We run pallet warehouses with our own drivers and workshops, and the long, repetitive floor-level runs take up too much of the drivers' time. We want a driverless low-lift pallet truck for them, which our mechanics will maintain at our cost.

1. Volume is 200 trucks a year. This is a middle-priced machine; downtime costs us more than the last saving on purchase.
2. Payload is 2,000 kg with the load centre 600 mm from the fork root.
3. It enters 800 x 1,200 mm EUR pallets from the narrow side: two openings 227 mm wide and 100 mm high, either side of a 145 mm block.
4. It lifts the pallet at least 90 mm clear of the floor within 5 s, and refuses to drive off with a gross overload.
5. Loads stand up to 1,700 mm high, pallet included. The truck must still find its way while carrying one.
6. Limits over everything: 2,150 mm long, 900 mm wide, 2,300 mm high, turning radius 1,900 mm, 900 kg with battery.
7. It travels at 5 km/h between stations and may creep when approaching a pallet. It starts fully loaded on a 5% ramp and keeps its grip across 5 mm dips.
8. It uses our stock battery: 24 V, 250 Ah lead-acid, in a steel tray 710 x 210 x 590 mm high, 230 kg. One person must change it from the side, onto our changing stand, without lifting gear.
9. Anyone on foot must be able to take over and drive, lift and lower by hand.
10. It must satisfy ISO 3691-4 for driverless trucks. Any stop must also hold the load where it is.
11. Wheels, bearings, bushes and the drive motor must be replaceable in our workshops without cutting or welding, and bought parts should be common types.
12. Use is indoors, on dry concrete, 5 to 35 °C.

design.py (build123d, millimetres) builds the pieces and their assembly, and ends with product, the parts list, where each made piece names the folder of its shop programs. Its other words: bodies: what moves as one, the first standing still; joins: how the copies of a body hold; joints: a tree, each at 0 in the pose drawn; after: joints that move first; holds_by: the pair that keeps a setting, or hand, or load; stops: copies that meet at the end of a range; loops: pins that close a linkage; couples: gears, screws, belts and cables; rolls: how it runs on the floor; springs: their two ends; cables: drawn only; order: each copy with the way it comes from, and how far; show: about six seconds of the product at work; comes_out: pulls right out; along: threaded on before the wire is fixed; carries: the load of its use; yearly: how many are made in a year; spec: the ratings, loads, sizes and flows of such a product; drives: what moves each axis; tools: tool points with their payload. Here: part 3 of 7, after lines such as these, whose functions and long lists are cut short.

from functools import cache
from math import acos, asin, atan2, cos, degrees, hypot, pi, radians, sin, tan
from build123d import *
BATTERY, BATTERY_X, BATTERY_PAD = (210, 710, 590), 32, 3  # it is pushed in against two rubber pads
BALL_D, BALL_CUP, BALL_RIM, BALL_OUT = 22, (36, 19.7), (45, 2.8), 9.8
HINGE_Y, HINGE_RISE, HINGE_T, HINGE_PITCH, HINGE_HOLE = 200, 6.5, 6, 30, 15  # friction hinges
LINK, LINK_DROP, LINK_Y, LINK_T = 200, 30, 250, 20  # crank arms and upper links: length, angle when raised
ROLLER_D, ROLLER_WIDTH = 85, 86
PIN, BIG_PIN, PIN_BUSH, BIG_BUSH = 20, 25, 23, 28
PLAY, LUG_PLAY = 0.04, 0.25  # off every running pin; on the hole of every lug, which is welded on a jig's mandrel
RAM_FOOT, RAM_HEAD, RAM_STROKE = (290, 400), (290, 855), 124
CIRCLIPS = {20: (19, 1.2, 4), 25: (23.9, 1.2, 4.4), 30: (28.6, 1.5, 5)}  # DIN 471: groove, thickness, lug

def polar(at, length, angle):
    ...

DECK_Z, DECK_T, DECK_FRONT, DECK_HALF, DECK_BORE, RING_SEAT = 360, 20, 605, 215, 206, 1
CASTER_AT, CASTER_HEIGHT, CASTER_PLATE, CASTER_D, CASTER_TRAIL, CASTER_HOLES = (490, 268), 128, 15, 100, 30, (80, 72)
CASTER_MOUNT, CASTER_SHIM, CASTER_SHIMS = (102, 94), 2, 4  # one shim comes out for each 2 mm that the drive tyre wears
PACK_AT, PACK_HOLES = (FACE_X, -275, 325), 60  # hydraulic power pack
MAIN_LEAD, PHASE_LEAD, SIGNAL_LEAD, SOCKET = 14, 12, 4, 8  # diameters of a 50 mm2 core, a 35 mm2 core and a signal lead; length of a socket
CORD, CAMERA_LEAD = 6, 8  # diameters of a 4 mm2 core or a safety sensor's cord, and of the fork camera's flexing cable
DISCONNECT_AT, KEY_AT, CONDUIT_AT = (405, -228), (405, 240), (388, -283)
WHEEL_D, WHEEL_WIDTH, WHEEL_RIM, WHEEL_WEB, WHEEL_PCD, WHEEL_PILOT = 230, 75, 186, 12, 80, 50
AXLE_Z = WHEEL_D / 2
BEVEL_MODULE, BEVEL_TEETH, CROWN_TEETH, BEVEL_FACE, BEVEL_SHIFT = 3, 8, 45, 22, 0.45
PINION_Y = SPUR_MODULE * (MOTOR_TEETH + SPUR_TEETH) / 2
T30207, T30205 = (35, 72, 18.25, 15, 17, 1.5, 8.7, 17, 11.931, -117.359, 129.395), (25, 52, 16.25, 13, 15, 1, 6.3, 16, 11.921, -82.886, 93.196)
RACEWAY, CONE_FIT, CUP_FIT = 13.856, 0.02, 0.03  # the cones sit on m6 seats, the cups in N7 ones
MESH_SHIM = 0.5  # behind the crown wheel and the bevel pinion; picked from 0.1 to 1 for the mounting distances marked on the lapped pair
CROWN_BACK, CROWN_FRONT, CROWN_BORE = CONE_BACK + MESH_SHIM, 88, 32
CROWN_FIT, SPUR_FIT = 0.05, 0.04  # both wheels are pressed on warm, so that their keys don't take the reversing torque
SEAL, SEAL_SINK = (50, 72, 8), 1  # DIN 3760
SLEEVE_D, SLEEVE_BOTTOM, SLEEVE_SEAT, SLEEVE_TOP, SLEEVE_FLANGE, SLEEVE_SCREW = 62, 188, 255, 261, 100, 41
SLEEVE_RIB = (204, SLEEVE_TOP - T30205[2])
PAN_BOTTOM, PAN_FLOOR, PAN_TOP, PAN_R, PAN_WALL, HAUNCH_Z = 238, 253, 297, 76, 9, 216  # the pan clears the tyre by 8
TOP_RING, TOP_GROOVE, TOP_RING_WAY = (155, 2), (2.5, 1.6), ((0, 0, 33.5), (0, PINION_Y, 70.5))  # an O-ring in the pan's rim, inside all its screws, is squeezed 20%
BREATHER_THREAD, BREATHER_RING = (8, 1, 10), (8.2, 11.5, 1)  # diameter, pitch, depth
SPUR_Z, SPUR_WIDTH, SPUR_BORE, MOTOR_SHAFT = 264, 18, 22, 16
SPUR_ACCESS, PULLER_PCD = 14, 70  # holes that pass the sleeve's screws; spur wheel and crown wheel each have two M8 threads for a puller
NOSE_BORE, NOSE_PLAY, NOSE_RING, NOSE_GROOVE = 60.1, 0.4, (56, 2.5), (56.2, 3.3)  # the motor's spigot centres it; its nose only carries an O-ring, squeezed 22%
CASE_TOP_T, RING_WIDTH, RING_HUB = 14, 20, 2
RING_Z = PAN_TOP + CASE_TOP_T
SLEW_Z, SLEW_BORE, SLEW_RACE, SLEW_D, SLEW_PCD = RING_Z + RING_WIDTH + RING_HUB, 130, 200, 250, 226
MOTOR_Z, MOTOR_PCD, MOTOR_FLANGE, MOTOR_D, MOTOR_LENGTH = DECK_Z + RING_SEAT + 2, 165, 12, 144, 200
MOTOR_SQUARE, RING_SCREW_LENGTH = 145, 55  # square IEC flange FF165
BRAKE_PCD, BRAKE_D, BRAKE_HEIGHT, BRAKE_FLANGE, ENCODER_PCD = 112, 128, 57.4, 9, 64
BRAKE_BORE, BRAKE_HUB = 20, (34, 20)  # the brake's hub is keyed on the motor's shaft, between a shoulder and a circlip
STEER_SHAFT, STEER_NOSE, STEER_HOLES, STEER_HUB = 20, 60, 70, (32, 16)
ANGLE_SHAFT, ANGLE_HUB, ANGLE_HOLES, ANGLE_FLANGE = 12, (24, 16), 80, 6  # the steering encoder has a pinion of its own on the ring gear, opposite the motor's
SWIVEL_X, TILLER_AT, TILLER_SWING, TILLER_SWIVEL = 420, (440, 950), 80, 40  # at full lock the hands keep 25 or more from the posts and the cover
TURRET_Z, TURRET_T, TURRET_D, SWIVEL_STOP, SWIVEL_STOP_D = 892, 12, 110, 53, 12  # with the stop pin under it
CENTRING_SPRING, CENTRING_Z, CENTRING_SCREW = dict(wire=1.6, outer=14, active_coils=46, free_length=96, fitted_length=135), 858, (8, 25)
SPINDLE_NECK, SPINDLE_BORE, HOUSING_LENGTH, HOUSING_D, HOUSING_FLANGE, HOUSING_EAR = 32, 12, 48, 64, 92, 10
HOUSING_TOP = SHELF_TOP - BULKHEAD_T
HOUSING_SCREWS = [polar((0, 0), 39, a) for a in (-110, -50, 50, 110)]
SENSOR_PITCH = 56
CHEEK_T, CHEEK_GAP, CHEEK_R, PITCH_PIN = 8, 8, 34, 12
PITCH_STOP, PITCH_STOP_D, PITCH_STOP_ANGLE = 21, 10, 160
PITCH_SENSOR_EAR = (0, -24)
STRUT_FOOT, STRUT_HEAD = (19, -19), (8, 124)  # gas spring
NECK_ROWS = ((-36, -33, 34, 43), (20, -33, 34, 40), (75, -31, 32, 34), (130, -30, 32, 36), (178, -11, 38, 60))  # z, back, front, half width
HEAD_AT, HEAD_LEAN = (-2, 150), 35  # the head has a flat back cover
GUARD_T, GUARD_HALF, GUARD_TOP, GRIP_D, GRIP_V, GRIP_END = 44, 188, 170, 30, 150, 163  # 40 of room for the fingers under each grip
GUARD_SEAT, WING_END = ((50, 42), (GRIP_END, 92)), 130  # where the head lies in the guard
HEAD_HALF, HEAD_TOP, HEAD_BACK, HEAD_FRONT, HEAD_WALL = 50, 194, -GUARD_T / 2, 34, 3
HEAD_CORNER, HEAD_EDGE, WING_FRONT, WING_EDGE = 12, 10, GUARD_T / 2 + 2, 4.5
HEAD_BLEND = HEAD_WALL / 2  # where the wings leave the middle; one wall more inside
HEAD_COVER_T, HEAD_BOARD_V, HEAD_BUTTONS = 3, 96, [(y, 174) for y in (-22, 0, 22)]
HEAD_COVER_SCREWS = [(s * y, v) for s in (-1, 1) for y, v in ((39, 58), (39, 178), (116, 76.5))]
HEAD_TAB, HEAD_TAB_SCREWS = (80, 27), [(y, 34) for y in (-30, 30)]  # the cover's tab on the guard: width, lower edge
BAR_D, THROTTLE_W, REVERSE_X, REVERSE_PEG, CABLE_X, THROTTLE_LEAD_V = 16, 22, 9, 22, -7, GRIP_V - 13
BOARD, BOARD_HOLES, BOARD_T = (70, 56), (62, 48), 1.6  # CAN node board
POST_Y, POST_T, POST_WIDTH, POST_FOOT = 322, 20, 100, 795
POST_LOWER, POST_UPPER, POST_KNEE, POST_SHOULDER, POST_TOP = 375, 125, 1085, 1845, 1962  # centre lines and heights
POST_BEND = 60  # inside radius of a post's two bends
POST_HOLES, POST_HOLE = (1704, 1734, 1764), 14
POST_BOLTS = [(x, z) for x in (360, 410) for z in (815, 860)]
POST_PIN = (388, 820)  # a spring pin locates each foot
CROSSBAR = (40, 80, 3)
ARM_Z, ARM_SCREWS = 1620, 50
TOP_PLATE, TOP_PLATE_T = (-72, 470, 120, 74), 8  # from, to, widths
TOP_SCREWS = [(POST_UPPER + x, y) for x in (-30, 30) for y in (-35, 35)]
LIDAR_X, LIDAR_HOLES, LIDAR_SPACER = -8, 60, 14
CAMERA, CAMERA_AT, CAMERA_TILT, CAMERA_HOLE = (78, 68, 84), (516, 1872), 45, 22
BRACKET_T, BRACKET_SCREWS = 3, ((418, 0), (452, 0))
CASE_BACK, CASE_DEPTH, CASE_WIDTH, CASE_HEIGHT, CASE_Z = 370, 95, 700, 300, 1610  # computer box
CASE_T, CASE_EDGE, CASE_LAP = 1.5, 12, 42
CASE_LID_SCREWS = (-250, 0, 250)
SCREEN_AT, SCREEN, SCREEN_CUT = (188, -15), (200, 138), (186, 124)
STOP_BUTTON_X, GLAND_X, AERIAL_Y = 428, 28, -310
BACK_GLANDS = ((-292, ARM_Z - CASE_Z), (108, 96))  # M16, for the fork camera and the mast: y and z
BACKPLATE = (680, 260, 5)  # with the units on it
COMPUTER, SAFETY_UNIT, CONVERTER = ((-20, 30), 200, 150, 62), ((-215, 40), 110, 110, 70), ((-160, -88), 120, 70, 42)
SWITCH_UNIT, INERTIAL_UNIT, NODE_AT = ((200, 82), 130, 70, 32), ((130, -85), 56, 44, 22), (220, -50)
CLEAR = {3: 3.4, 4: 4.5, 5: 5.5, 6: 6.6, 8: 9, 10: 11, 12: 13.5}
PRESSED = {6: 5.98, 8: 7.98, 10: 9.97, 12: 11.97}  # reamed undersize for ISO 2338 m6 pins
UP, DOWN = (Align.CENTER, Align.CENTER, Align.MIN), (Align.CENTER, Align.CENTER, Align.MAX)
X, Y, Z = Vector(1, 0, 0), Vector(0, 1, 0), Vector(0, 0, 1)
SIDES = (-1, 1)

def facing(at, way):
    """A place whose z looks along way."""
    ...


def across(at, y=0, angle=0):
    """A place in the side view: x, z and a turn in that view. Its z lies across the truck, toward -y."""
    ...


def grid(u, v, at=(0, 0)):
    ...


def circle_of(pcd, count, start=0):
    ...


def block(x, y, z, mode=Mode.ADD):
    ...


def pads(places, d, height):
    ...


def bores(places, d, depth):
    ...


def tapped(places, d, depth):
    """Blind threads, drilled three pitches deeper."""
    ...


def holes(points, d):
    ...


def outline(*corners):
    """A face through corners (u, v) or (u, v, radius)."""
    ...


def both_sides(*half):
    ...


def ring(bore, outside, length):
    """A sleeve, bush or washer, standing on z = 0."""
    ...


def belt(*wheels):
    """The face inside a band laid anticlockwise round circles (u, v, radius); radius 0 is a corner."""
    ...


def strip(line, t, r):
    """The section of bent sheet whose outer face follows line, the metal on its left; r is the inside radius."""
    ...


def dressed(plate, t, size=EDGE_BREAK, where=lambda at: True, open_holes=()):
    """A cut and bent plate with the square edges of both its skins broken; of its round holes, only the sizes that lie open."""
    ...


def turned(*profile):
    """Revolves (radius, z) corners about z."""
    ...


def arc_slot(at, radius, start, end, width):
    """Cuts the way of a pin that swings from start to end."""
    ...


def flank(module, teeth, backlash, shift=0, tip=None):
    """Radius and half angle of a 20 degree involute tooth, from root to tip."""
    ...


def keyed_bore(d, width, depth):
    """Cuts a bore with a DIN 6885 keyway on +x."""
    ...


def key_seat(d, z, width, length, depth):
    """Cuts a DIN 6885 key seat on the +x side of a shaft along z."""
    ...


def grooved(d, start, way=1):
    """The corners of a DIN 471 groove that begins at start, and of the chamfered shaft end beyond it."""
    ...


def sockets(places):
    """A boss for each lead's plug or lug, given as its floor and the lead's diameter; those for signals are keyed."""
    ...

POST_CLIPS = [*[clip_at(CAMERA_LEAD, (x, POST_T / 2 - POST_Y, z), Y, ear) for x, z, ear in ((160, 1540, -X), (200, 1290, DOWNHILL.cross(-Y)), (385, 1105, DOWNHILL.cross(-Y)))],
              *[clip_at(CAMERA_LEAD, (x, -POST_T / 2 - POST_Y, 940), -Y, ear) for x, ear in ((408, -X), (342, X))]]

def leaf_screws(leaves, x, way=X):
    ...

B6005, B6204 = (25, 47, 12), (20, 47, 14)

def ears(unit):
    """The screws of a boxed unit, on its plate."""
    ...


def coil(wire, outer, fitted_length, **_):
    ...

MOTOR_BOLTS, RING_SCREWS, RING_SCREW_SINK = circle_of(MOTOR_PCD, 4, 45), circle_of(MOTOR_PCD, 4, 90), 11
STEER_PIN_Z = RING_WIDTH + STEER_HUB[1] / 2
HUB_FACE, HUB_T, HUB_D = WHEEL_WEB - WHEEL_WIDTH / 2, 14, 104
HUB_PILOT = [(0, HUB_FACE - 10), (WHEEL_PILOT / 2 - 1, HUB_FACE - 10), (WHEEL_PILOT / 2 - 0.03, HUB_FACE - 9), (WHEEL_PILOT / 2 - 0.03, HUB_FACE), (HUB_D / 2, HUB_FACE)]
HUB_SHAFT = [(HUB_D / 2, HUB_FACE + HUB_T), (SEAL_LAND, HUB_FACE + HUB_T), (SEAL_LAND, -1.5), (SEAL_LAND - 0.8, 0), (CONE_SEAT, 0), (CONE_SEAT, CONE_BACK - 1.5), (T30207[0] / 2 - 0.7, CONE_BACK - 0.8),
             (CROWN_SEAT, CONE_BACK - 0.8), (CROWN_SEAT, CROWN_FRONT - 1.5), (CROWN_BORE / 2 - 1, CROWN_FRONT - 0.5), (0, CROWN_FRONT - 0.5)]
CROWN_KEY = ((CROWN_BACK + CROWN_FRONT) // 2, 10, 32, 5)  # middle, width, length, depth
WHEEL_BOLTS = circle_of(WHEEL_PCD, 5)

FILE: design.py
@cache
def make_wheel_shaft():
    with BuildPart() as p:
        turned(*HUB_PILOT, *HUB_SHAFT)
        key_seat(CROWN_BORE, *CROWN_KEY)
        bores([(*at, HUB_FACE + HUB_T) for at in WHEEL_BOLTS], 10, HUB_T)  # M10
        tapped([(0, 0, CROWN_FRONT - 0.5)], 10, 24)
    return p.part


# ---- Tiller
HOUSING_OUTSIDE = [(HOUSING_D / 2, -HOUSING_LENGTH), (HOUSING_D / 2, -HOUSING_EAR), (HOUSING_FLANGE / 2, -HOUSING_EAR), (HOUSING_FLANGE / 2, 0)]
HOUSING_WAIST, HOUSING_FIT, SWIVEL_SPACER = 42, 0.015, (26, 31, HOUSING_LENGTH - 2 * B6005[2])


@cache
def make_swivel_housing():
    seat, waist, w, end = (B6005[1] - HOUSING_FIT) / 2, HOUSING_WAIST / 2, B6005[2], -HOUSING_LENGTH
    with BuildPart() as p:
        turned(*HOUSING_OUTSIDE, (seat + 0.5, 0), (seat, -0.5), (seat, -w), (waist, -w), (waist, end + w), (seat, end + w), (seat, end + 0.5), (seat + 0.5, end))
        bores([(*at, 0) for at in HOUSING_SCREWS], CLEAR[6], HOUSING_EAR)
        tapped([facing((0, s * SENSOR_PITCH / 2, end), -Z) for s in SIDES], 4, 8)
    return p.part


@cache
def make_swivel_spacer():
    return ring(*SWIVEL_SPACER)


SPINDLE_TOP, SPINDLE_END = TURRET_Z + TURRET_T - HOUSING_TOP, -HOUSING_LENGTH - 22
SPINDLE = [(SPINDLE_NECK / 2, SPINDLE_TOP), (SPINDLE_NECK / 2, 0), ((B6005[0] - PLAY) / 2, 0), *grooved(B6005[0], -HOUSING_LENGTH - 0.1, -1)[:4], ((B6005[0] - PLAY) / 2, SPINDLE_END + 1), (B6005[0] / 2 - 1, SPINDLE_END)]


@cache
def make_tiller_spindle():
    with BuildPart() as p:
        turned((SPINDLE_BORE / 2, SPINDLE_TOP), *SPINDLE, (SPINDLE_BORE / 2, SPINDLE_END))
    return p.part


@cache
def make_tiller_turret():
    with BuildPart() as p:
        with BuildSketch():
            add(belt((0, 0, TURRET_D / 2), (-SWIVEL_STOP, 0, 13)))
            holes([(0, 0)], SPINDLE_NECK + 0.2)
            holes([(-SWIVEL_STOP, 0)], PRESSED[SWIVEL_STOP_D])
        extrude(amount=TURRET_T)
    return p.part


STOP_PIN_LENGTH = TURRET_Z + TURRET_T - CENTRING_Z + 8


@cache
def make_swivel_stop():
    """Its groove takes the springs' hooks."""
    r = SWIVEL_STOP_D / 2
    with BuildPart() as p:
        turned((0, 0), (r - 0.5, 0), (r, 0.5), (r, 6), (r - 1.5, 6), (r - 1.5, 10), (r, 10), (r, STOP_PIN_LENGTH - 0.5), (r - 0.5, STOP_PIN_LENGTH), (0, STOP_PIN_LENGTH))
    return p.part


@cache
def make_centring_spring():
    return coil(**CENTRING_SPRING)


@cache
def make_tiller_cheek():
    base = TURRET_Z + TURRET_T - TILLER_AT[1]
    with BuildPart() as p:
        with BuildSketch():
            add(belt((0, 0, CHEEK_R), (-36, base, 0), (30, base, 0)))
            holes([(0, 0)], PITCH_PIN + 2)
            holes([STRUT_FOOT], PRESSED[6])
            arc_slot((0, 0), PITCH_STOP, PITCH_STOP_ANGLE - TILLER_SWING, PITCH_STOP_ANGLE, PITCH_STOP_D + 0.3)
        extrude(amount=CHEEK_T / 2, both=True)
        with Locations((*PITCH_SENSOR_EAR, CHEEK_T / 2)):
            CounterSinkHole(CLEAR[4] / 2, 4.5, CHEEK_T, 90)
    return p.part


HEAD_PLACE = Pos(HEAD_AT[0], 0, HEAD_AT[1]) * Rot(0, HEAD_LEAN, 0)  # its z runs up the head, its x toward the operator
FOOT_R = 36
FOOT_GAP, STRUT_PIN = CHEEK_GAP / 2 + CHEEK_T + 1, 60
GRIP_SCREWS = [HEAD_PLACE * facing((0, s * GUARD_HALF, GRIP_V), s * Y) for s in SIDES]
PITCH_STOP_AT = polar((0, 0), PITCH_STOP, PITCH_STOP_ANGLE)


@cache
def arm_outside():
    with BuildPart() as guard:
        shape = both_sides((26, -14, 60), (GUARD_HALF, 58, 70), (GUARD_HALF, GUARD_TOP + 40, 20))
        extrude(Plane.YZ * shape, GUARD_T / 2, both=True)
        fillet(guard.edges().group_by(Axis.X)[0] + guard.edges().group_by(Axis.X)[-1], 14)
        extrude(Plane.XZ * belt((0, GRIP_V, GUARD_T / 2 - 1), (-60, -30, 0), (60, -30, 0)), GUARD_HALF + 1, both=True, mode=Mode.INTERSECT)
    with BuildPart() as p:
        loft([Pos(0, 0, z) * outline((back, -half, 18), (front, -half, 18), (front, half, 18), (back, half, 18)) for z, back, front, half in NECK_ROWS])
        with BuildSketch(Plane.XZ) as heel:
            Rectangle(100, 50, align=(Align.CENTER, Align.MAX))
            Circle(FOOT_R - 0.5, mode=Mode.SUBTRACT)
        extrude(heel.sketch, 60, both=True, mode=Mode.SUBTRACT)
        add(HEAD_PLACE * guard.part)
    return p.part


@cache
def arm_window():
    """Where the head lies."""
    with BuildPart() as p:
        extrude(HEAD_PLACE * (Plane.YZ * both_sides(*[(y, v - 0.5) for y, v in GUARD_SEAT], (GRIP_END, 330))), 160, both=True)
    return p.part


@cache
def arm_pocket():
    """Room for the cheeks, the gas spring and the cable."""
    with BuildPart() as p:
        with BuildSketch(Plane.XZ):
            add(outline((-60, -70), (60, -70), (60, 50), (29, 50), (24, STRUT_HEAD[1] - 12, 4), (-22, STRUT_HEAD[1] - 12, 4), (-22, 30), (-60, 22)))
            Circle(FOOT_R + 1)
        extrude(amount=FOOT_GAP, both=True)
        block((-17, -4), (-6, 6), (STRUT_HEAD[1] - 13, HEAD_AT[1] + 4))
        block((-5, 18), (-3.5, 3.5), (STRUT_HEAD[1] - 13, STRUT_HEAD[1] + 9))
    return p.part


@cache
def make_tiller_arm():
    with BuildPart() as p:
        add(arm_outside())
        add([arm_window(), arm_pocket()], mode=Mode.SUBTRACT)
        bores([HEAD_PLACE * Pos(CABLE_X, 0, GUARD_SEAT[0][1])], 11, GUARD_SEAT[0][1] + 7)  # cable way
        for at, d in (((0, 0), PITCH_PIN), (PITCH_STOP_AT, PITCH_STOP_D), (STRUT_HEAD, 6)):
            bores([across(at, -90)], PRESSED[d], 180)
        tapped([HEAD_PLACE * facing((HEAD_BACK, *at), -X) for at in HEAD_TAB_SCREWS], 4, 9)
        with Locations(*GRIP_SCREWS):
            CounterSinkHole(CLEAR[6] / 2, 6.75, GUARD_HALF - GRIP_END, 90)
    return p.part


HEAD_FLOOR = HEAD_FRONT - HEAD_WALL
BOARD_SEAT = HEAD_FLOOR - 8
REVERSE_PLACE = Pos(HEAD_BACK, 0, HEAD_TOP) * Rot(0, 1, 0) * Pos(REVERSE_X - HEAD_BACK, 0, 0)  # square on the drafted wall
BOARD_POSTS = grid(*BOARD_HOLES, (0, HEAD_BOARD_V))


def head_outlines(inset):
    """The middle and the wings, seen from behind."""
    (root, low), (end, high) = GUARD_SEAT
    tip = low + (high - low) * (WING_END - root) / (end - root)
    shapes = (both_sides((root, low, HEAD_CORNER), (root, HEAD_TOP, HEAD_CORNER)), both_sides((root, low, 30), (WING_END, tip, 6), (WING_END, tip + 17, 6), (root + 20, tip + 2, 60)))
    return [Face(shape.outer_wire().offset_2d(-inset)) if inset else shape for shape in shapes]


@cache
def head_form(inset):
    """The head as a solid, inset from its outer face; it is moulded open to the back."""
    def raised(shape, front, edge):
        with BuildPart() as part:
            extrude(Plane.YZ.offset(HEAD_BACK) * shape, front - inset - HEAD_BACK, taper=1)
            fillet(part.edges().group_by(Axis.X)[-1], edge - inset)
        return part.part

    (middle, wings), run_out = head_outlines(inset), GUARD_SEAT[0][1] + HEAD_CORNER
    with BuildPart() as blended:  # the blend runs out where the middle's lower corners begin
        add(raised(wings, WING_FRONT, WING_EDGE))
        add(raised(both_sides((HEAD_HALF - inset, 0), (HEAD_HALF - inset, GRIP_V)), HEAD_FRONT, HEAD_EDGE))
        fillet([e for e in blended.edges(Select.NEW) if e.center().X > HEAD_BACK + 1], HEAD_BLEND + inset)
        reach = outline((HEAD_BACK, run_out), (WING_FRONT - inset, run_out), (HEAD_FRONT, run_out + HEAD_CORNER), (HEAD_FRONT, HEAD_BOARD_V), (HEAD_BACK, HEAD_BOARD_V))
        extrude(Plane.XZ * reach, HEAD_HALF + HEAD_BLEND + 1, both=True, mode=Mode.INTERSECT)
    with BuildPart() as p:
        add([raised(middle, HEAD_FRONT, HEAD_EDGE), raised(wings, WING_FRONT, WING_EDGE), blended.part])
    return p.part


@cache
def head_moulding():
    with BuildPart() as posts:
        for points, x in ((HEAD_COVER_SCREWS, HEAD_BACK), (BOARD_POSTS, BOARD_SEAT)):
            with Locations(*[facing((x, *at), X) for at in points]):
                Cone(2.9, 2.9 + (HEAD_FRONT - x) * tan(radians(0.6)), HEAD_FRONT - x, align=UP)
        add(head_form(0), mode=Mode.INTERSECT)
    with BuildPart() as p:
        add(head_form(0))
        add(head_form(HEAD_WALL), mode=Mode.SUBTRACT)
        add(posts.part)
        for points, x, depth in ((HEAD_COVER_SCREWS, HEAD_BACK, 12), (BOARD_POSTS, BOARD_SEAT, 8.5)):
            with Locations(*[facing((x, *at), X) for at in points]):
                Cone(1.2, 1.2 - depth * tan(radians(0.6)), depth, align=UP, mode=Mode.SUBTRACT)
    return p.part


@cache
def make_tiller_head():
    with BuildPart() as p:
        add(head_moulding())
        bores([across((0, GRIP_V), -HEAD_HALF)], BAR_D + 0.1, 2 * HEAD_HALF)
        bores([across((0, THROTTLE_LEAD_V), -HEAD_HALF)], 4, 2 * HEAD_HALF)
        bores([(CABLE_X, 0, GUARD_SEAT[0][1] + 8)], 11, 8)  # cable way
        bores([REVERSE_PLACE], 12.2, HEAD_WALL + 1)  # reverse switch
        bores([REVERSE_PLACE * Pos(0, REVERSE_PEG)], 4.2, HEAD_WALL + 1)
    return p.part


@cache
def make_head_cover():
    with BuildPart() as p:
        with BuildSketch():
            add(head_outlines(0))
            with Locations((0, HEAD_TAB[1])):
                RectangleRounded(HEAD_TAB[0], 30, 6, align=(Align.CENTER, Align.MIN))
            holes(HEAD_TAB_SCREWS, CLEAR[4])
            holes(HEAD_COVER_SCREWS, 3.2)
            holes(HEAD_BUTTONS, 12.2)
        extrude(amount=-HEAD_COVER_T)
    return p.part


GRIP_START = HEAD_HALF + THROTTLE_W + 0.5


@cache
def make_handle_bar():
    """Faced to fit between the guard's horns."""
    r = BAR_D / 2
    with BuildPart() as p:
        turned((0, -GRIP_END), (r - 0.8, -GRIP_END), (r, 0.8 - GRIP_END), (r, GRIP_END - 0.8), (r - 0.8, GRIP_END), (0, GRIP_END))
        tapped([facing((0, 0, s * GRIP_END), s * Z) for s in SIDES], 6, 18)
    return p.part


# ---- Gantry
POST_RUN = POST_LOWER - POST_UPPER


@cache
def post():
    """On -y; cranked in the flat, then bent over to meet its fellow under the top plate."""
    w, mitre, outer, straight = POST_WIDTH / 2, POST_WIDTH / 2 * tan(pi / 8), -POST_Y - POST_T / 2, POST_SHOULDER - 60
    low, high = POST_KNEE, POST_KNEE + POST_RUN
    with BuildPart() as p:
        with BuildSketch(Plane.XZ.offset(POST_Y)):
            add(outline((POST_LOWER - w, POST_FOOT), (POST_LOWER + w, POST_FOOT), (POST_LOWER + w, low + mitre, 40), (POST_UPPER + w, high + mitre, 20), (POST_UPPER + w, straight),
                        (POST_UPPER - w, straight), (POST_UPPER - w, high - mitre, 40), (POST_LOWER - w, low - mitre, 20)))
            holes(POST_BOLTS, CLEAR[12] + 0.5)
            holes([POST_PIN], 8)
            holes([(POST_UPPER, z) for z in POST_HOLES], POST_HOLE)
        extrude(amount=POST_T / 2, both=True)
        bow = strip([(0, POST_TOP), (outer + POST_TOP - POST_SHOULDER, POST_TOP), (outer, POST_SHOULDER), (outer, straight)], POST_T, POST_BEND)
        extrude(Plane.YZ.offset(POST_UPPER) * bow, w, both=True)
        bores([(*at, POST_TOP) for at in TOP_SCREWS if at[1] < 0], 8, POST_T)  # M8
    return p.part


@cache
def dressed_post():
    return dressed(post(), POST_T, where=lambda at: at.Y < -1, open_holes=[POST_HOLE])  # its top end is welded


@cache
def make_left_post():
    with BuildPart() as p:
        add(dressed_post())
        tapped(POST_CLIPS, 5, 8)
    return p.part


@cache
def make_right_post():
    with BuildPart() as p:
        add(mirror(dressed_post(), Plane.XZ, mode=Mode.PRIVATE))
    return p.part


CROSSBAR_LENGTH = 2 * POST_Y - POST_T


@cache
def make_crossbar():
    w, h, t = CROSSBAR
    with BuildPart() as p:
        with BuildSketch():
            RectangleRounded(w, h, 2 * t)
            RectangleRounded(w - 2 * t, h - 2 * t, t, mode=Mode.SUBTRACT)
        extrude(amount=CROSSBAR_LENGTH / 2, both=True)
        bores([facing((0, -h / 2, 0), -Y)], 10, t)  # M10 x 1: takes the beacon, and vents the lower bar
    return p.part


@cache
def make_box_arm():
    with BuildPart() as p:
        block((POST_UPPER + POST_WIDTH / 2 - CASE_BACK, 0), (-POST_WIDTH / 2, POST_WIDTH / 2), (-POST_T / 2, POST_T / 2))
        tapped([facing((0, s * ARM_SCREWS / 2, 0), X) for s in SIDES], 8, 18)
    return p.part

LIDAR_SCREWS = grid(LIDAR_HOLES, LIDAR_HOLES, (LIDAR_X, 0))


@cache
def top_plate_blank():
    a, b, wide, narrow = TOP_PLATE
    half = [(a, wide / 2, 10), (POST_UPPER + 70, wide / 2, 60), (b - 100, narrow / 2, 60), (b, narrow / 2, 5)]
    with BuildPart() as p:
        with BuildSketch():
            add(outline(*half, *[(c[0], -c[1], *c[2:]) for c in half[::-1]]))
            holes(TOP_SCREWS, CLEAR[8])
            holes(LIDAR_SCREWS, CLEAR[5])
            holes(BRACKET_SCREWS, 6)  # M6
        extrude(amount=TOP_PLATE_T)
    return p.part


@cache
def make_top_plate():
    return dressed(top_plate_blank(), TOP_PLATE_T)


@cache
def make_camera_bracket():
    half, top, (x, z) = CAMERA[1] / 2 + BRACKET_T, POST_TOP, CAMERA_AT
    with BuildPart() as p:
        extrude(Plane.YZ.offset(400) * strip([(half, z - 30), (half, top), (-half, top), (-half, z - 30)], BRACKET_T, BRACKET_T), 150)
        with BuildSketch(Plane.XZ) as cheek:
            add(outline((400, top), (400, top - 16, 4), (452, top - 36, 30), (x, z - 26, 14), (x + 26, z, 14), (TOP_PLATE[1] + 6, top - 16), (TOP_PLATE[1], top - 12), (TOP_PLATE[1], top)))
            holes([CAMERA_AT], CLEAR[5])
            arc_slot(CAMERA_AT, CAMERA_HOLE, 165 - CAMERA_TILT, 195 - CAMERA_TILT, CLEAR[5])
        extrude(cheek.sketch, half, both=True, mode=Mode.INTERSECT)
        bores([(*at, top) for at in BRACKET_SCREWS], CLEAR[6], BRACKET_T)
    return p.part


# The computer box's origin is the middle of its back; x runs to its front.
CASE_FIXINGS = grid(2 * POST_Y, ARM_SCREWS, (0, ARM_Z - CASE_Z))
CASE_SCREW_X = CASE_DEPTH - CASE_LAP + 10


@cache
def computer_box_sheet():
    w, h, t, front = CASE_WIDTH / 2, CASE_HEIGHT / 2 - CASE_T, CASE_T, CASE_DEPTH - CASE_T
    with BuildPart() as ends:
        extrude(strip([(front, w), (0, w), (0, -w), (front, -w)], t, t), h - 2 * t - 0.5, both=True)
        extrude(Plane.XZ * outline((-1, -h), (front, -h, CASE_EDGE + 2), (front, h, CASE_EDGE + 2), (-1, h)), w, both=True, mode=Mode.INTERSECT)
    with BuildPart() as p:
        add(ends.part)
        extrude(Plane.XZ * strip([(front - CASE_EDGE - 2, h), (0, h), (0, -h), (front - CASE_EDGE - 2, -h)], t, t), w - 2 * t - 0.5, both=True)
        bores([facing((t, *at), X) for at in CASE_FIXINGS], CLEAR[8], t)
        bores([facing((CASE_SCREW_X, y, s * h), s * Z) for y in CASE_LID_SCREWS for s in SIDES], 5.4, t)  # clinch nuts M4
        bores([facing((STOP_BUTTON_X - CASE_BACK, s * w, 0), s * Y) for s in SIDES], 22.3, t)  # 22 mm control units
        bores([facing((GLAND_X, CONDUIT_AT[1], -h), -Z)], 32.2, t)  # M32 gland
        bores([facing((0, *at), -X) for at in BACK_GLANDS], 16.2, t)
        bores([(GLAND_X, AERIAL_Y, h)], 6.5, t)  # SMA socket
    return p.part


@cache
def make_computer_box():
    return dressed(computer_box_sheet(), CASE_T)


@cache
def box_front_sheet():
    h, t, back = CASE_HEIGHT / 2, CASE_T, CASE_DEPTH - CASE_LAP
    with BuildPart() as p:
        extrude(Plane.XZ * strip([(back, -h), (CASE_DEPTH, -h), (CASE_DEPTH, h), (back, h)], t, CASE_EDGE), CASE_WIDTH / 2, both=True)
        bores([facing((CASE_SCREW_X, y, s * h), s * Z) for y in CASE_LID_SCREWS for s in SIDES], CLEAR[4], t)
        with BuildSketch(Plane.YZ.offset(CASE_DEPTH)) as window:
            with Locations(SCREEN_AT):
                RectangleRounded(*SCREEN_CUT, 2)
        extrude(window.sketch, -t, mode=Mode.SUBTRACT)
    return p.part


@cache
def make_box_front():
    return dressed(box_front_sheet(), CASE_T)


BOX_UNITS = (COMPUTER, SAFETY_UNIT, CONVERTER, SWITCH_UNIT, INERTIAL_UNIT)


@cache
def make_backplate():
    with BuildPart() as p:
        with BuildSketch():
            RectangleRounded(*BACKPLATE[:2], 6)
            holes(CASE_FIXINGS, CLEAR[8])
            holes(BACK_GLANDS, 32)
            holes([at for unit in BOX_UNITS for at in ears(unit)], 4)  # M4
            holes(grid(*BOARD_HOLES, NODE_AT), 3)  # M3
        extrude(amount=BACKPLATE[2])
    return p.part


@cache
def make_node_board():
    with BuildPart() as p:
        with BuildSketch():
            Rectangle(*BOARD)
            holes(grid(*BOARD_HOLES), 3.2)
        extrude(amount=BOARD_T)
    return p.part


# ---- Standard parts
HEADS = {"ISO4762": {3: (5.5, 3), 4: (7, 4), 5: (8.5, 5), 6: (10, 6), 8: (13, 8), 10: (16, 10), 12: (18, 12)},
         "ISO7380": {4: (7.6, 2.2), 5: (9.5, 2.75), 6: (10.5, 3.3), 8: (14, 4.4)}, "ISO4017": {6: (10, 4), 8: (13, 5.3), 10: (16, 6.4), 12: (18, 7.5)}, "TAPPING": {2.9: (5.6, 2.4)}}


@cache
def make_screw(kind, d, length):
    with BuildPart() as p:
        if kind == "ISO10642":
            turned((0, 0), (1.12 * d, 0), (d / 2, -0.62 * d), (d / 2, -length), (0, -length))
            top = 0
        else:
            head, top = HEADS[kind][d]
            Cylinder(d / 2, length, align=DOWN)
            if kind == "ISO4017":
                with BuildSketch():
                    RegularPolygon(head / 2, 6, major_radius=False)
                extrude(amount=top)
            elif kind == "ISO4762":
                turned((0, 0), (head / 2, 0), (head / 2, 0.9 * top), (head / 2 - 0.1 * top, top), (0, top))
            else:
                turned((0, 0), (head / 2, 0), (head / 2, 0.2 * top), (0.4 * head, 0.65 * top), (0.22 * head, top), (0, top))
        if kind != "ISO4017":
            with BuildSketch(Plane.XY.offset(top)):
                RegularPolygon(0.33 * d, 6)
            extrude(amount=-0.4 * d, mode=Mode.SUBTRACT)
    return p.part


SHOULDERS = {8: (6, 11, 4.6, 2.6, 13, 5.5), 10: (8, 13, 6.25, 2.8, 16, 7), 12: (10, 16, 7.9, 3, 18, 8)}  # ISO 7379: thread and its length, neck and its length, head and its height


@cache
def make_shoulder_screw(d, length):
    """Its origin is the shoulder that bears on the work."""
    m, threaded, neck, relief, head, height = SHOULDERS[d]
    with BuildPart() as p:
        turned((0, -threaded), (m / 2, -threaded), (m / 2, -relief), (neck / 2, -relief), (neck / 2, 0), (d / 2 - 0.02, 0), (d / 2 - 0.02, length), (head / 2, length), (head / 2, length + height, 0.6), (0, length + height))
        with BuildSketch(Plane.XY.offset(length + height)):
            RegularPolygon(d / 4, 6, major_radius=False)
        extrude(amount=-0.6 * height, mode=Mode.SUBTRACT)
    return p.part


@cache
def make_nut(d, flats, height):
    with BuildPart() as p:
        with BuildSketch():
            RegularPolygon(flats / 2, 6, major_radius=False)
            holes([(0, 0)], d)
        extrude(amount=height)
    return p.part


@cache
def make_lock_nut():
    with BuildPart() as p:
        add(make_nut(5, 8, 4.7))
        turned((2.5, 4.7), (3.75, 4.7), (3.2, 6.2), (2.5, 6.2))
    return p.part


@cache
def make_screw_plug():
    """DIN 908 M12 x 1.5."""
    with BuildPart() as p:
        turned((0, -12), (5, -12), (6, -11), (6, -2.25), (4.8, -2.25), (4.8, 0), (8.5, 0), (8.5, 2.5), (8, 3), (0, 3))
        with BuildSketch(Plane.XY.offset(3)):
            RegularPolygon(3, 6, major_radius=False)
        extrude(amount=-7, mode=Mode.SUBTRACT)
    return p.part


@cache
def make_breather():
    r = BREATHER_THREAD[0] / 2
    with BuildPart() as p:
        turned((2, -8), (r - 0.6, -8), (r, -7.4), (r, 0), (6, 0), (6, 13, 2), (0, 13), (0, 10), (2, 10))
        with BuildSketch():
            RegularPolygon(6.5, 6, major_radius=False, rotation=30)
            holes([(0, 0)], 4)
        extrude(amount=5)
        bores([facing((6, 0, 8), X)], 2, 12)
    return p.part


@cache
def make_o_ring(bore, cord):
    with BuildPart() as p:
        Torus((bore + cord) / 2, cord / 2)
    return p.part


@cache
def make_top_seal():
    """An O-ring, laid into the shape of its groove."""
    way = belt(*TOP_RING_WAY).outer_wire()
    with BuildPart() as p:
        with BuildSketch(Plane(way @ 0, z_dir=way % 0)) as cord:
            Circle(TOP_RING[1] / 2)
        sweep(cord.sketch, way)
    return p.part


@cache
def make_ring(bore, outside, length):
    """A bush, washer, spacer or spring pin."""
    return ring(bore, outside, length)


@cache
def make_dowel(d, length):
    with BuildPart() as p:
        turned((0, 0), (d / 2 - 0.4, 0), (d / 2, 0.8), (d / 2, length - 0.8), (d / 2 - 0.4, length), (0, length))
    return p.part


@cache
def make_clinch_nut():
    with BuildPart() as p:
        turned((2, -0.9), (2.7, -0.9), (2.7, 0), (3.95, 0), (3.95, 2), (2, 2))
    return p.part


@cache
def make_circlip(d):
    groove, t, lug = CIRCLIPS[d]
    with BuildPart() as p:
        with BuildSketch():
            Circle(groove / 2 + 0.65 * lug)
            with Locations((0, -groove / 2 - lug / 2)):
                RectangleRounded(3 * lug, lug, 1)
            holes([(0, 0)], groove)
            holes([(s * lug, -groove / 2 - lug / 2) for s in SIDES], 2)
            Rectangle(0.9 * lug, groove, align=(Align.CENTER, Align.MAX), mode=Mode.SUBTRACT)
        extrude(amount=t)
    return p.part


@cache
def make_key(width, height, length):
    """DIN 6885 A, lying on x = 0 along z."""
    with BuildPart() as p:
        with BuildSketch(Plane.YZ):
            SlotOverall(length, width, rotation=90)
        extrude(amount=height)
    return p.part


@cache
def make_ball_ring(size, outer):
    bore, outside, width = size
    shoulder = bore + 0.318 * (outside - bore)
    return make_ring(shoulder + 0.6, outside, width) if outer else make_ring(bore, shoulder, width)


@cache
def make_taper_ring(size, outer):
    """The cup's back is z = 0; the cone is drawn with its rollers and cage."""
    bore, outside, width, cup, cone, corner, roller, count, lean, apex, middle = size
    taper, low, high = radians(RACEWAY - lean), width - 0.87 * cone, width - 0.19 * cone
    race = lambda z: 0.04 + (z - apex) * tan(radians(RACEWAY)) if outer else 0.05 + (z - apex) * tan(radians(lean) - taper)
    with BuildPart() as p:
        if outer:
            turned((race(0), 0), (outside / 2, 0, corner), (outside / 2, cup), (race(cup), cup))
        else:
            cage, flare, z = (bore + outside) / 4 + 0.2 * roller, 0.41 * cone * tan(radians(lean)), (low + high) / 2
            turned(*[(cage + s * flare - inset, z + s * 0.41 * cone) for s, inset in ((-1, 0), (1, 0), (1, 0.12 * roller), (-1, 0.12 * roller))])
            with Locations(*[Rot(0, 0, 360 * k / count) * Pos(0, 0, apex) * Rot(0, lean, 0) * Pos(0, 0, middle) for k in range(count)]):
                Cone((middle - 0.34 * cone) * tan(taper), (middle + 0.34 * cone) * tan(taper), 0.68 * cone)
            small, big = race(low) + 0.12 * roller, race(high) + 0.35 * roller
            turned((bore / 2, width - cone), (small, width - cone), (small, low), (race(low), low), (race(high), high), (big, high), (big, width), (bore / 2, width, corner))
    return p.part


@cache
def make_shaft_seal():
    with BuildPart() as p:
        lip, rim, width = SEAL[0] / 2, SEAL[1] / 2 + 0.02, SEAL[2]
        turned((lip + 1.5, 0), (rim, 0), (rim, width), (rim - 2, width), (rim - 2, 2), (lip + 3, 2), (lip + 3, width - 1), (lip, width - 2), (lip + 1.5, 3))
    return p.part


@cache
def make_slewing_ring(outer):
    """Its origin is the inner ring's lower face."""
    height, race = MOTOR_Z - SLEW_Z, SLEW_RACE / 2
    with BuildPart() as p:
        if outer:
            turned((race + 0.1, 2), (SLEW_D / 2, 2), (SLEW_D / 2, height - 2), (race + 0.1, height - 2), (race + 0.1, 21), (race + 6.1, 15), (race + 0.1, 9))
            bores([(*at, height) for at in circle_of(SLEW_PCD, 6)], 10, height)
        else:
            turned((SLEW_BORE / 2, 0), (race - 0.1, 0), (race - 0.1, 9), (race + 5.9, 15), (race - 0.1, 21), (race - 0.1, height), (SLEW_BORE / 2, height))
            bores([(*at, height) for at in MOTOR_BOLTS + RING_SCREWS], CLEAR[10], height)
            bores([(*at, height) for at in RING_SCREWS], 18, RING_SCREW_SINK)
    return p.part


CONE = BEVEL_MODULE / 2 * hypot(BEVEL_TEETH, CROWN_TEETH)


def bevel_gear(teeth, shift):
    """Straight bevel teeth whose apex is the origin; the body lies toward -z."""
    half = asin(BEVEL_MODULE * teeth / 2 / CONE)
    virtual = teeth / cos(half)
    rows, back, inner = flank(BEVEL_MODULE, virtual, 0.35, shift, 0.9 + shift), BEVEL_MODULE * virtual / 2, 1 - BEVEL_FACE / CONE
    on_back = lambda r, f=1: (f * r * cos(half), f * (-CONE / cos(half) + r * sin(half)))
    root, tip = rows[0][0], rows[-1][0]
    space = [(r, pi / virtual - a) for r, a in rows] + [(tip + 3, pi / virtual - rows[-1][1] + 0.2 / back)]
    gap = lambda f: Wire.make_polygon([(on_back(r * cos(a), f)[0], f * s * r * sin(a), on_back(r * cos(a), f)[1]) for s in SIDES for r, a in space[::s]])
    heel = on_back(root - 1.5)
    with BuildPart() as p:
        turned((0, heel[1]), heel, on_back(tip), on_back(tip, inner), on_back(root - 1.5, inner), (0, on_back(root - 1.5, inner)[1]))
        if teeth == CROWN_TEETH:
            turned((0, CROWN_BACK - PINION_Y), (heel[0], CROWN_BACK - PINION_Y), heel, (0, heel[1]))
        with PolarLocations(0, teeth):
            add(Solid.make_loft([gap(1.06), gap(inner - 0.04)], ruled=True), mode=Mode.SUBTRACT)
    return p.part, heel


CROWN_PULLER = circle_of(PULLER_PCD, 2, 90)


@cache
def make_crown_wheel():
    with BuildPart() as p:
        add(bevel_gear(CROWN_TEETH, -BEVEL_SHIFT)[0])
        pads([(0, 0, CROWN_BACK - PINION_Y)], 50, CROWN_FRONT - CROWN_BACK)
        with BuildSketch() as hub:
            Circle(24)
            keyed_bore(CROWN_BORE, CROWN_KEY[1], 3.3)
        extrude(Face(Wire.make_circle(23)) - hub.sketch, 40, both=True, mode=Mode.SUBTRACT)
        bores(CROWN_PULLER, 8, PINION_Y - CROWN_BACK)  # M8
    return p.part


PINION_SHOULDER, PINION_END = SLEEVE_RIB[0] - T30205[2] - MESH_SHIM, SPUR_Z + SPUR_WIDTH - 0.5
SPUR_KEY, MOTOR_KEY = (SLEEVE_TOP + 10, 6, 18, 3.5), (SPUR_Z + SPUR_WIDTH / 2, 5, 16, 3)


@cache
def make_bevel_pinion():
    teeth, heel = bevel_gear(BEVEL_TEETH, BEVEL_SHIFT)
    with BuildPart() as p:
        add(Pos(0, 0, AXLE_Z) * Rot(180, 0, 0) * teeth)
        neck, seat, end = AXLE_Z - heel[1], (T30205[0] + CONE_FIT) / 2, (SPUR_BORE + SPUR_FIT) / 2
        turned((0, neck), (heel[0], neck), (heel[0], PINION_SHOULDER - 3), (16, PINION_SHOULDER - 2), (16, PINION_SHOULDER), (seat, PINION_SHOULDER), (seat, SLEEVE_TOP - 0.5), (end, SLEEVE_TOP - 0.5), (end, PINION_END - 0.6), (end - 0.6, PINION_END), (0, PINION_END))
        key_seat(SPUR_BORE, *SPUR_KEY)
        bores([(0, 0, PINION_END)], 8, 20)
    return p.part


@cache
def make_wheel_centre():
    half = WHEEL_WIDTH / 2
    with BuildPart() as p:
        turned((WHEEL_PILOT / 2, -half), (WHEEL_RIM / 2, -half), (WHEEL_RIM / 2, half), (WHEEL_RIM / 2 - 8, half), (WHEEL_RIM / 2 - 11, HUB_FACE, 10), (WHEEL_PILOT / 2, HUB_FACE))
        bores([(*at, HUB_FACE) for at in WHEEL_BOLTS], CLEAR[10], WHEEL_WEB)
    return p.part


@cache
def make_tread(bore, outside, width):
    with BuildPart() as p:
        turned((bore / 2, -width / 2), (outside / 2, -width / 2, 4), (outside / 2, width / 2, 4), (bore / 2, width / 2))
    return p.part


ROLLER_CORE = 62


@cache
def make_roller_core():
    seat, end = (B6204[1] - 0.015) / 2, ROLLER_WIDTH / 2
    half = [(20, end - B6204[2]), (seat, end - B6204[2]), (seat, end), (ROLLER_CORE / 2, end)]
    with BuildPart() as p:
        turned(*half, *[(r, -z) for r, z in half[::-1]])
    return p.part


MOTOR_TOP, MOTOR_TIP = MOTOR_Z + MOTOR_LENGTH, SPUR_Z - 0.5
MOTOR_SHOULDER = SPUR_Z + SPUR_WIDTH + 1
BRAKE_SEAT, BRAKE_TOP = MOTOR_TOP + BRAKE_FLANGE + 0.1, MOTOR_TOP + BRAKE_HEIGHT
BRAKE_KEY, NOSE_RING_Z = (BRAKE_SEAT + BRAKE_HUB[1] / 2, 6, 18, 3.5), PAN_TOP + CASE_TOP_T / 2
PHASE_GLANDS = [Pos(x, -MOTOR_D / 2 - 10, MOTOR_TOP - 4) for x in (-24, 0, 24)]  # on the terminal box
BRAKE_SOCKET = Pos(0, 48, BRAKE_HEIGHT)


@cache
def make_motor_stator():
    r, flange, nose = MOTOR_D / 2, MOTOR_Z + MOTOR_FLANGE, (NOSE_BORE - NOSE_PLAY) / 2
    root, low, high = NOSE_GROOVE[0] / 2, NOSE_RING_Z - NOSE_GROOVE[1] / 2, NOSE_RING_Z + NOSE_GROOVE[1] / 2
    with BuildPart() as p:
        turned((12.5, PAN_TOP + 1), (nose - 1, PAN_TOP + 1), (nose, PAN_TOP + 2), (nose, low), (root, low), (root, high), (nose, high), (nose, MOTOR_Z - 4),
               (SLEW_BORE / 2 - 0.02, MOTOR_Z - 4), (SLEW_BORE / 2 - 0.02, MOTOR_Z), (r, MOTOR_Z),
               (r, flange + 24), (r - 3, flange + 24), (r - 3, MOTOR_TOP - 30), (r, MOTOR_TOP - 30), (r, MOTOR_TOP, 4), (12.5, MOTOR_TOP), (12.5, MOTOR_TOP - 25), (42.5, MOTOR_TOP - 25), (42.5, flange + 15), (12.5, flange + 15))
        with BuildSketch(Plane.XY.offset(MOTOR_Z)) as square:
            Circle(SLEW_RACE / 2)
            Rectangle(MOTOR_SQUARE, MOTOR_SQUARE, mode=Mode.INTERSECT)
        extrude(square.sketch, MOTOR_FLANGE)
        block((-36, 36), (-r - 22, -r + 12), (MOTOR_TOP - 62, MOTOR_TOP - 4))  # terminal box
        sockets([(at, PHASE_LEAD) for at in PHASE_GLANDS])
        bores([(*at, flange) for at in MOTOR_BOLTS], 12, MOTOR_FLANGE)
        bores([(*at, MOTOR_TOP) for at in circle_of(BRAKE_PCD, 3)], 6, 14)
    return p.part


@cache
def make_motor_rotor():
    low, high, shaft = MOTOR_Z + MOTOR_FLANGE + 15.1, MOTOR_TOP - 25.1, MOTOR_SHAFT / 2 - 0.01
    end = grooved(BRAKE_BORE, BRAKE_SEAT + BRAKE_HUB[1])
    with BuildPart() as p:
        turned((0, MOTOR_TIP), (shaft, MOTOR_TIP), (shaft, MOTOR_SHOULDER), (12.46, MOTOR_SHOULDER), (12.46, low), (42, low), (42, high), (12.46, high), (12.46, BRAKE_SEAT),
               (end[0][0], BRAKE_SEAT), *end, (5, end[-1][1]), (5, BRAKE_TOP + 20), (0, BRAKE_TOP + 20))
        key_seat(MOTOR_SHAFT, *MOTOR_KEY)
        key_seat(BRAKE_BORE, *BRAKE_KEY)
        bores([facing((0, 0, MOTOR_TIP), -Z)], 5, 14)
    return p.part


@cache
def make_brake_magnet():
    """With its armature, and the steel flange that the disc rubs on."""
    r, bore, armature = BRAKE_D / 2, BRAKE_HUB[0] / 2 + 0.5, 2 * BRAKE_FLANGE + 0.4
    with BuildPart() as p:
        turned((bore, 0), (r, 0), (r, BRAKE_FLANGE), (r - 3, BRAKE_FLANGE), (r - 3, armature), (r, armature), (r, BRAKE_HEIGHT, 3), (bore, BRAKE_HEIGHT), (bore, armature), (51, armature), (51, BRAKE_FLANGE), (bore, BRAKE_FLANGE))
        bores([(*at, BRAKE_HEIGHT) for at in circle_of(BRAKE_PCD, 3)], 6.4, BRAKE_HEIGHT)
        bores([(*at, BRAKE_HEIGHT) for at in circle_of(ENCODER_PCD, 2, 90)], 4, 10)
        sockets([(BRAKE_SOCKET, SIGNAL_LEAD)])
    return p.part


@cache
def make_brake_disc():
    """With its hub, which stands on z = 0."""
    with BuildPart() as p:
        with BuildSketch():
            Circle(BRAKE_HUB[0] / 2)
            keyed_bore(BRAKE_BORE, BRAKE_KEY[1], 2.8)
        extrude(amount=BRAKE_HUB[1])
        turned((16, 0.1), (50, 0.1), (50, BRAKE_FLANGE + 0.1), (16, BRAKE_FLANGE + 0.1))
    return p.part


ENCODER_SOCKET = facing((22.5, 0, 14), X)


@cache
def make_encoder(bore, pitch):
    """A hollow-shaft encoder on two ears; the hub that grips the shaft is left out"""
    with BuildPart() as p:
        with BuildSketch():
            add(belt((0, -pitch / 2, 5), (0, 0, 23), (0, pitch / 2, 5), (-0.01, 0, 23)))
            holes(circle_of(pitch, 2, 90), CLEAR[4])
        extrude(amount=3)
        Cylinder(22.5, 24, align=UP)
        sockets([(ENCODER_SOCKET, SIGNAL_LEAD)])
        bores([(0, 0, 24)], bore + 0.4, 24)
        bores([(0, 0, 5)], bore + 12, 5)
    return p.part


@cache
def make_pitch_sensor():
    """A through-shaft angle sensor with one ear; the hub that grips the pin is left out"""
    with BuildPart() as p:
        with BuildSketch():
            add(belt((0, 0, 12), (*PITCH_SENSOR_EAR, 6)))
            holes([(0, 0)], PITCH_PIN + 0.4)
            holes([PITCH_SENSOR_EAR], 4)
        extrude(amount=1 - CHEEK_GAP)
    return p.part


STEER_END, STEER_TOP = RING_Z + 3, DECK_Z + DECK_T
STEER_SOCKET = facing((-44, 0, 190), -X)


@cache
def make_steering_motor():
    with BuildPart() as p:
        with BuildSketch():
            RectangleRounded(90, 90, 10)
            holes(grid(STEER_HOLES, STEER_HOLES), CLEAR[8])
        extrude(amount=10)
        turned((0, -DECK_T + 2), (STEER_NOSE / 2, -DECK_T + 2), (STEER_NOSE / 2, 0), (40, 0), (40, 105), (0, 105))
        with BuildSketch(Plane.XY.offset(105)):
            RectangleRounded(60, 60, 8)
        extrude(amount=105)
        pads([(0, 0, 210)], 54, 28)  # absolute encoder
        block((-44, -28), (-14, 14), (175, 205))
        sockets([(STEER_SOCKET, 8)])
        bores([(0, 0, 20)], STEER_SHAFT + 0.06, 20 + DECK_T)
    return p.part


ANGLE_SOCKET = Pos(12, 0, 42)


@cache
def make_steering_encoder():
    with BuildPart() as p:
        with BuildSketch():
            add(belt((-ANGLE_HOLES / 2, 0, 8), (0, -0.01, 33), (ANGLE_HOLES / 2, 0, 8), (0, 0.01, 33)))
            holes(circle_of(ANGLE_HOLES, 2), CLEAR[6])
        extrude(amount=ANGLE_FLANGE)
        turned((0, -DECK_T + 2), (STEER_NOSE / 2, -DECK_T + 2), (STEER_NOSE / 2, 0), (29, 0), (29, ANGLE_SOCKET.position.Z, 3), (0, ANGLE_SOCKET.position.Z))
        sockets([(ANGLE_SOCKET, CORD)])
        bores([(0, 0, 20)], ANGLE_SHAFT + 0.06, 20 + DECK_T)
    return p.part


@cache
def make_pinion_shaft(d, pin):
    """Of the steering motor's gearbox, or of the steering encoder."""
    with BuildPart() as p:
        pads([(0, 0, STEER_END - STEER_TOP)], d - 0.02, STEER_TOP - STEER_END + 19.9)
        bores([facing((d / 2, 0, RING_Z + 2 + STEER_PIN_Z - STEER_TOP), X)], pin, d)
    return p.part


RAM_LENGTH, RAM_BORE, RAM_FLOOR, RAM_GLAND, RAM_PORT = RAM_HEAD[1] - RAM_FOOT[1], 55, 55, 235, 50


def ram_eye(z, way):
    with BuildSketch(Plane.XZ) as eye:
        add(belt((0, z, 24), (way * 18, z + way * 38, 0), (-way * 18, z + way * 38, 0)))
        holes([(0, z)], BIG_PIN + 0.02)
    return extrude(eye.sketch, LINK_T / 2, both=True)


@cache
def make_ram_barrel():
    with BuildPart() as p:
        turned((0, 36), (RAM_BORE / 2 + 5, 36, 3), (RAM_BORE / 2 + 5, RAM_GLAND + 35, 3), (15.04, RAM_GLAND + 35), (15.04, RAM_GLAND), (RAM_BORE / 2, RAM_GLAND), (RAM_BORE / 2, RAM_FLOOR), (0, RAM_FLOOR))
        ram_eye(0, 1)
        pads([facing((0, -26, RAM_PORT), -Y)], 22, 16)  # G3/8 port
    return p.part


@cache
def make_ram_rod():
    low, piston = RAM_FLOOR + RAM_STROKE, RAM_BORE / 2 - 0.04
    with BuildPart() as p:
        turned((0, low), (piston, low), (piston, RAM_GLAND), (15, RAM_GLAND), (15, RAM_LENGTH - 48), (9.5, RAM_LENGTH - 44), (9.5, RAM_LENGTH - 36), (0, RAM_LENGTH - 36))
        ram_eye(RAM_LENGTH, -1)
    return p.part


PACK_SOCKETS = {"P+": (facing((155, 0, 146), X), MAIN_LEAD), "relay": (facing((155, 0, 127), X), SIGNAL_LEAD), "P-": (Pos(75, 10, 190), MAIN_LEAD), "valve": (facing((164, -22, 0), X), SIGNAL_LEAD)}


@cache
def make_power_pack():
    """Valve block with the motor above, pump and tank below; its origin is the middle of its mounting face."""
    with BuildPart() as p:
        block((0, 116), (-52, 52), (-32, 32))
        with Locations((62, 0, 0)):
            Cylinder(55, 190, align=UP)
            Cylinder(50, 150, align=DOWN)
        fillet(p.edges().group_by(Axis.Z)[0] + p.edges().group_by(Axis.Z)[-1], 12)
        pads([facing((116, 24, 0), X)], 22, 16)  # G3/8 port
        pads([facing((116, -22, 0), X)], 36, 48)  # lowering valve
        pads([facing((105, 0, 140), X)], 44, 50)  # starter relay
        sockets(PACK_SOCKETS.values())
        bores([facing((0, s * PACK_HOLES / 2, 0), -X) for s in SIDES], 10, 20)
    return p.part


CASTER_AXLE = (-CASTER_TRAIL, CASTER_D / 2 - CASTER_HEIGHT)


@cache
def make_caster_mount():
    with BuildPart() as p:
        with BuildSketch():
            RectangleRounded(*CASTER_MOUNT, 10)
            holes(grid(*CASTER_HOLES), CLEAR[8])
        extrude(amount=-5)
        turned((0, -5), (36, -5), (36, -16), (8, -16), (8, -23), (0, -23))  # swivel race and kingpin
    return p.part


@cache
def make_caster_fork():
    with BuildPart() as p:
        turned((8.04, -16.05), (36, -16.05), (36, -24), (8.04, -24))
        for s in SIDES:
            extrude(Plane.XZ.offset(s * 24) * belt((*CASTER_AXLE, 14), (24, -22, 0), (-26, -22, 0)), 2.5, both=True)
        with Locations(across(CASTER_AXLE)):
            Cylinder(7.5, 55)
    return p.part


@cache
def make_caster_wheel():
    return make_tread(15.06, CASTER_D, 42)


STRUT_LENGTH, STRUT_TUBE = hypot(STRUT_HEAD[0] - STRUT_FOOT[0], STRUT_HEAD[1] - STRUT_FOOT[1]), (16, 82)


def strut_eye(z, way):
    with BuildSketch(Plane.XZ) as eye:
        add(belt((0, z, 6), (way * 3.5, z + way * 17, 0), (-way * 3.5, z + way * 17, 0)))
        holes([(0, z)], 6.1)
    return extrude(eye.sketch, 3, both=True)


@cache
def make_strut_tube():
    low, high = STRUT_LENGTH - STRUT_TUBE[1], STRUT_LENGTH - STRUT_TUBE[0]
    with BuildPart() as p:
        turned((2.84, low), (7.5, low, 1.5), (7.5, high, 1.5), (0, high), (0, high - 6), (6.5, high - 6), (6.5, low + 8), (2.84, low + 8))
        strut_eye(STRUT_LENGTH, -1)
    return p.part


@cache
def make_strut_rod():
    piston = STRUT_LENGTH - STRUT_TUBE[1] + 10
    with BuildPart() as p:
        turned((0, 16), (2.8, 16), (2.8, piston), (6.45, piston), (6.45, piston + 10), (0, piston + 10))
        strut_eye(0, 1)
    return p.part


@cache
def make_hinge_leaf(short):
    """The pin is y, the leaf hangs down; the leaf with the short knuckle grips the other's pin."""
    face, (a, b) = HINGE_T - HINGE_RISE, (-25, -6.2) if short else (-25, 6)
    with BuildPart() as p:
        block((-HINGE_RISE, face), (-25, 25), (-25, -HINGE_RISE - 0.3))
        pads([facing((0, a, 0), Y)], 2 * HINGE_RISE - 0.1, b - a)
        block((-HINGE_RISE, face), (a, b), (-8, -1))
        if short:
            bores([facing((0, b, 0), Y)], 6.02, b - a)
        else:
            pads([facing((0, b, 0), Y)], 6, 25 - b)
        with Locations(*leaf_screws([Pos()], HINGE_T)):
            CounterSinkHole(2.65, 5.6, HINGE_T, 90)
    return p.part


BALL_Z = BALL_OUT - BALL_D / 2


@cache
def make_ball_cup():
    """Its rim lies on z = 0."""
    (cup, depth), (rim, height) = BALL_CUP, BALL_RIM
    with BuildPart() as p:
        turned((0, -depth), (cup / 2, -depth, 3), (cup / 2, 0), (rim / 2, 0), (rim / 2, height), (15, height), (10, height + 3.3), (0, height + 3.3))
        with Locations((0, 0, BALL_Z)):
            Sphere(BALL_D / 2 + 0.04, mode=Mode.SUBTRACT)
    return p.part


@cache
def make_ball():
    with BuildPart() as p:
        Sphere(BALL_D / 2)
    return p.part


@cache
def make_battery_pad():
    with BuildPart() as p:
        turned((0, 0), (15, 0), (12.6, -BATTERY_PAD), (0, -BATTERY_PAD))
    return p.part
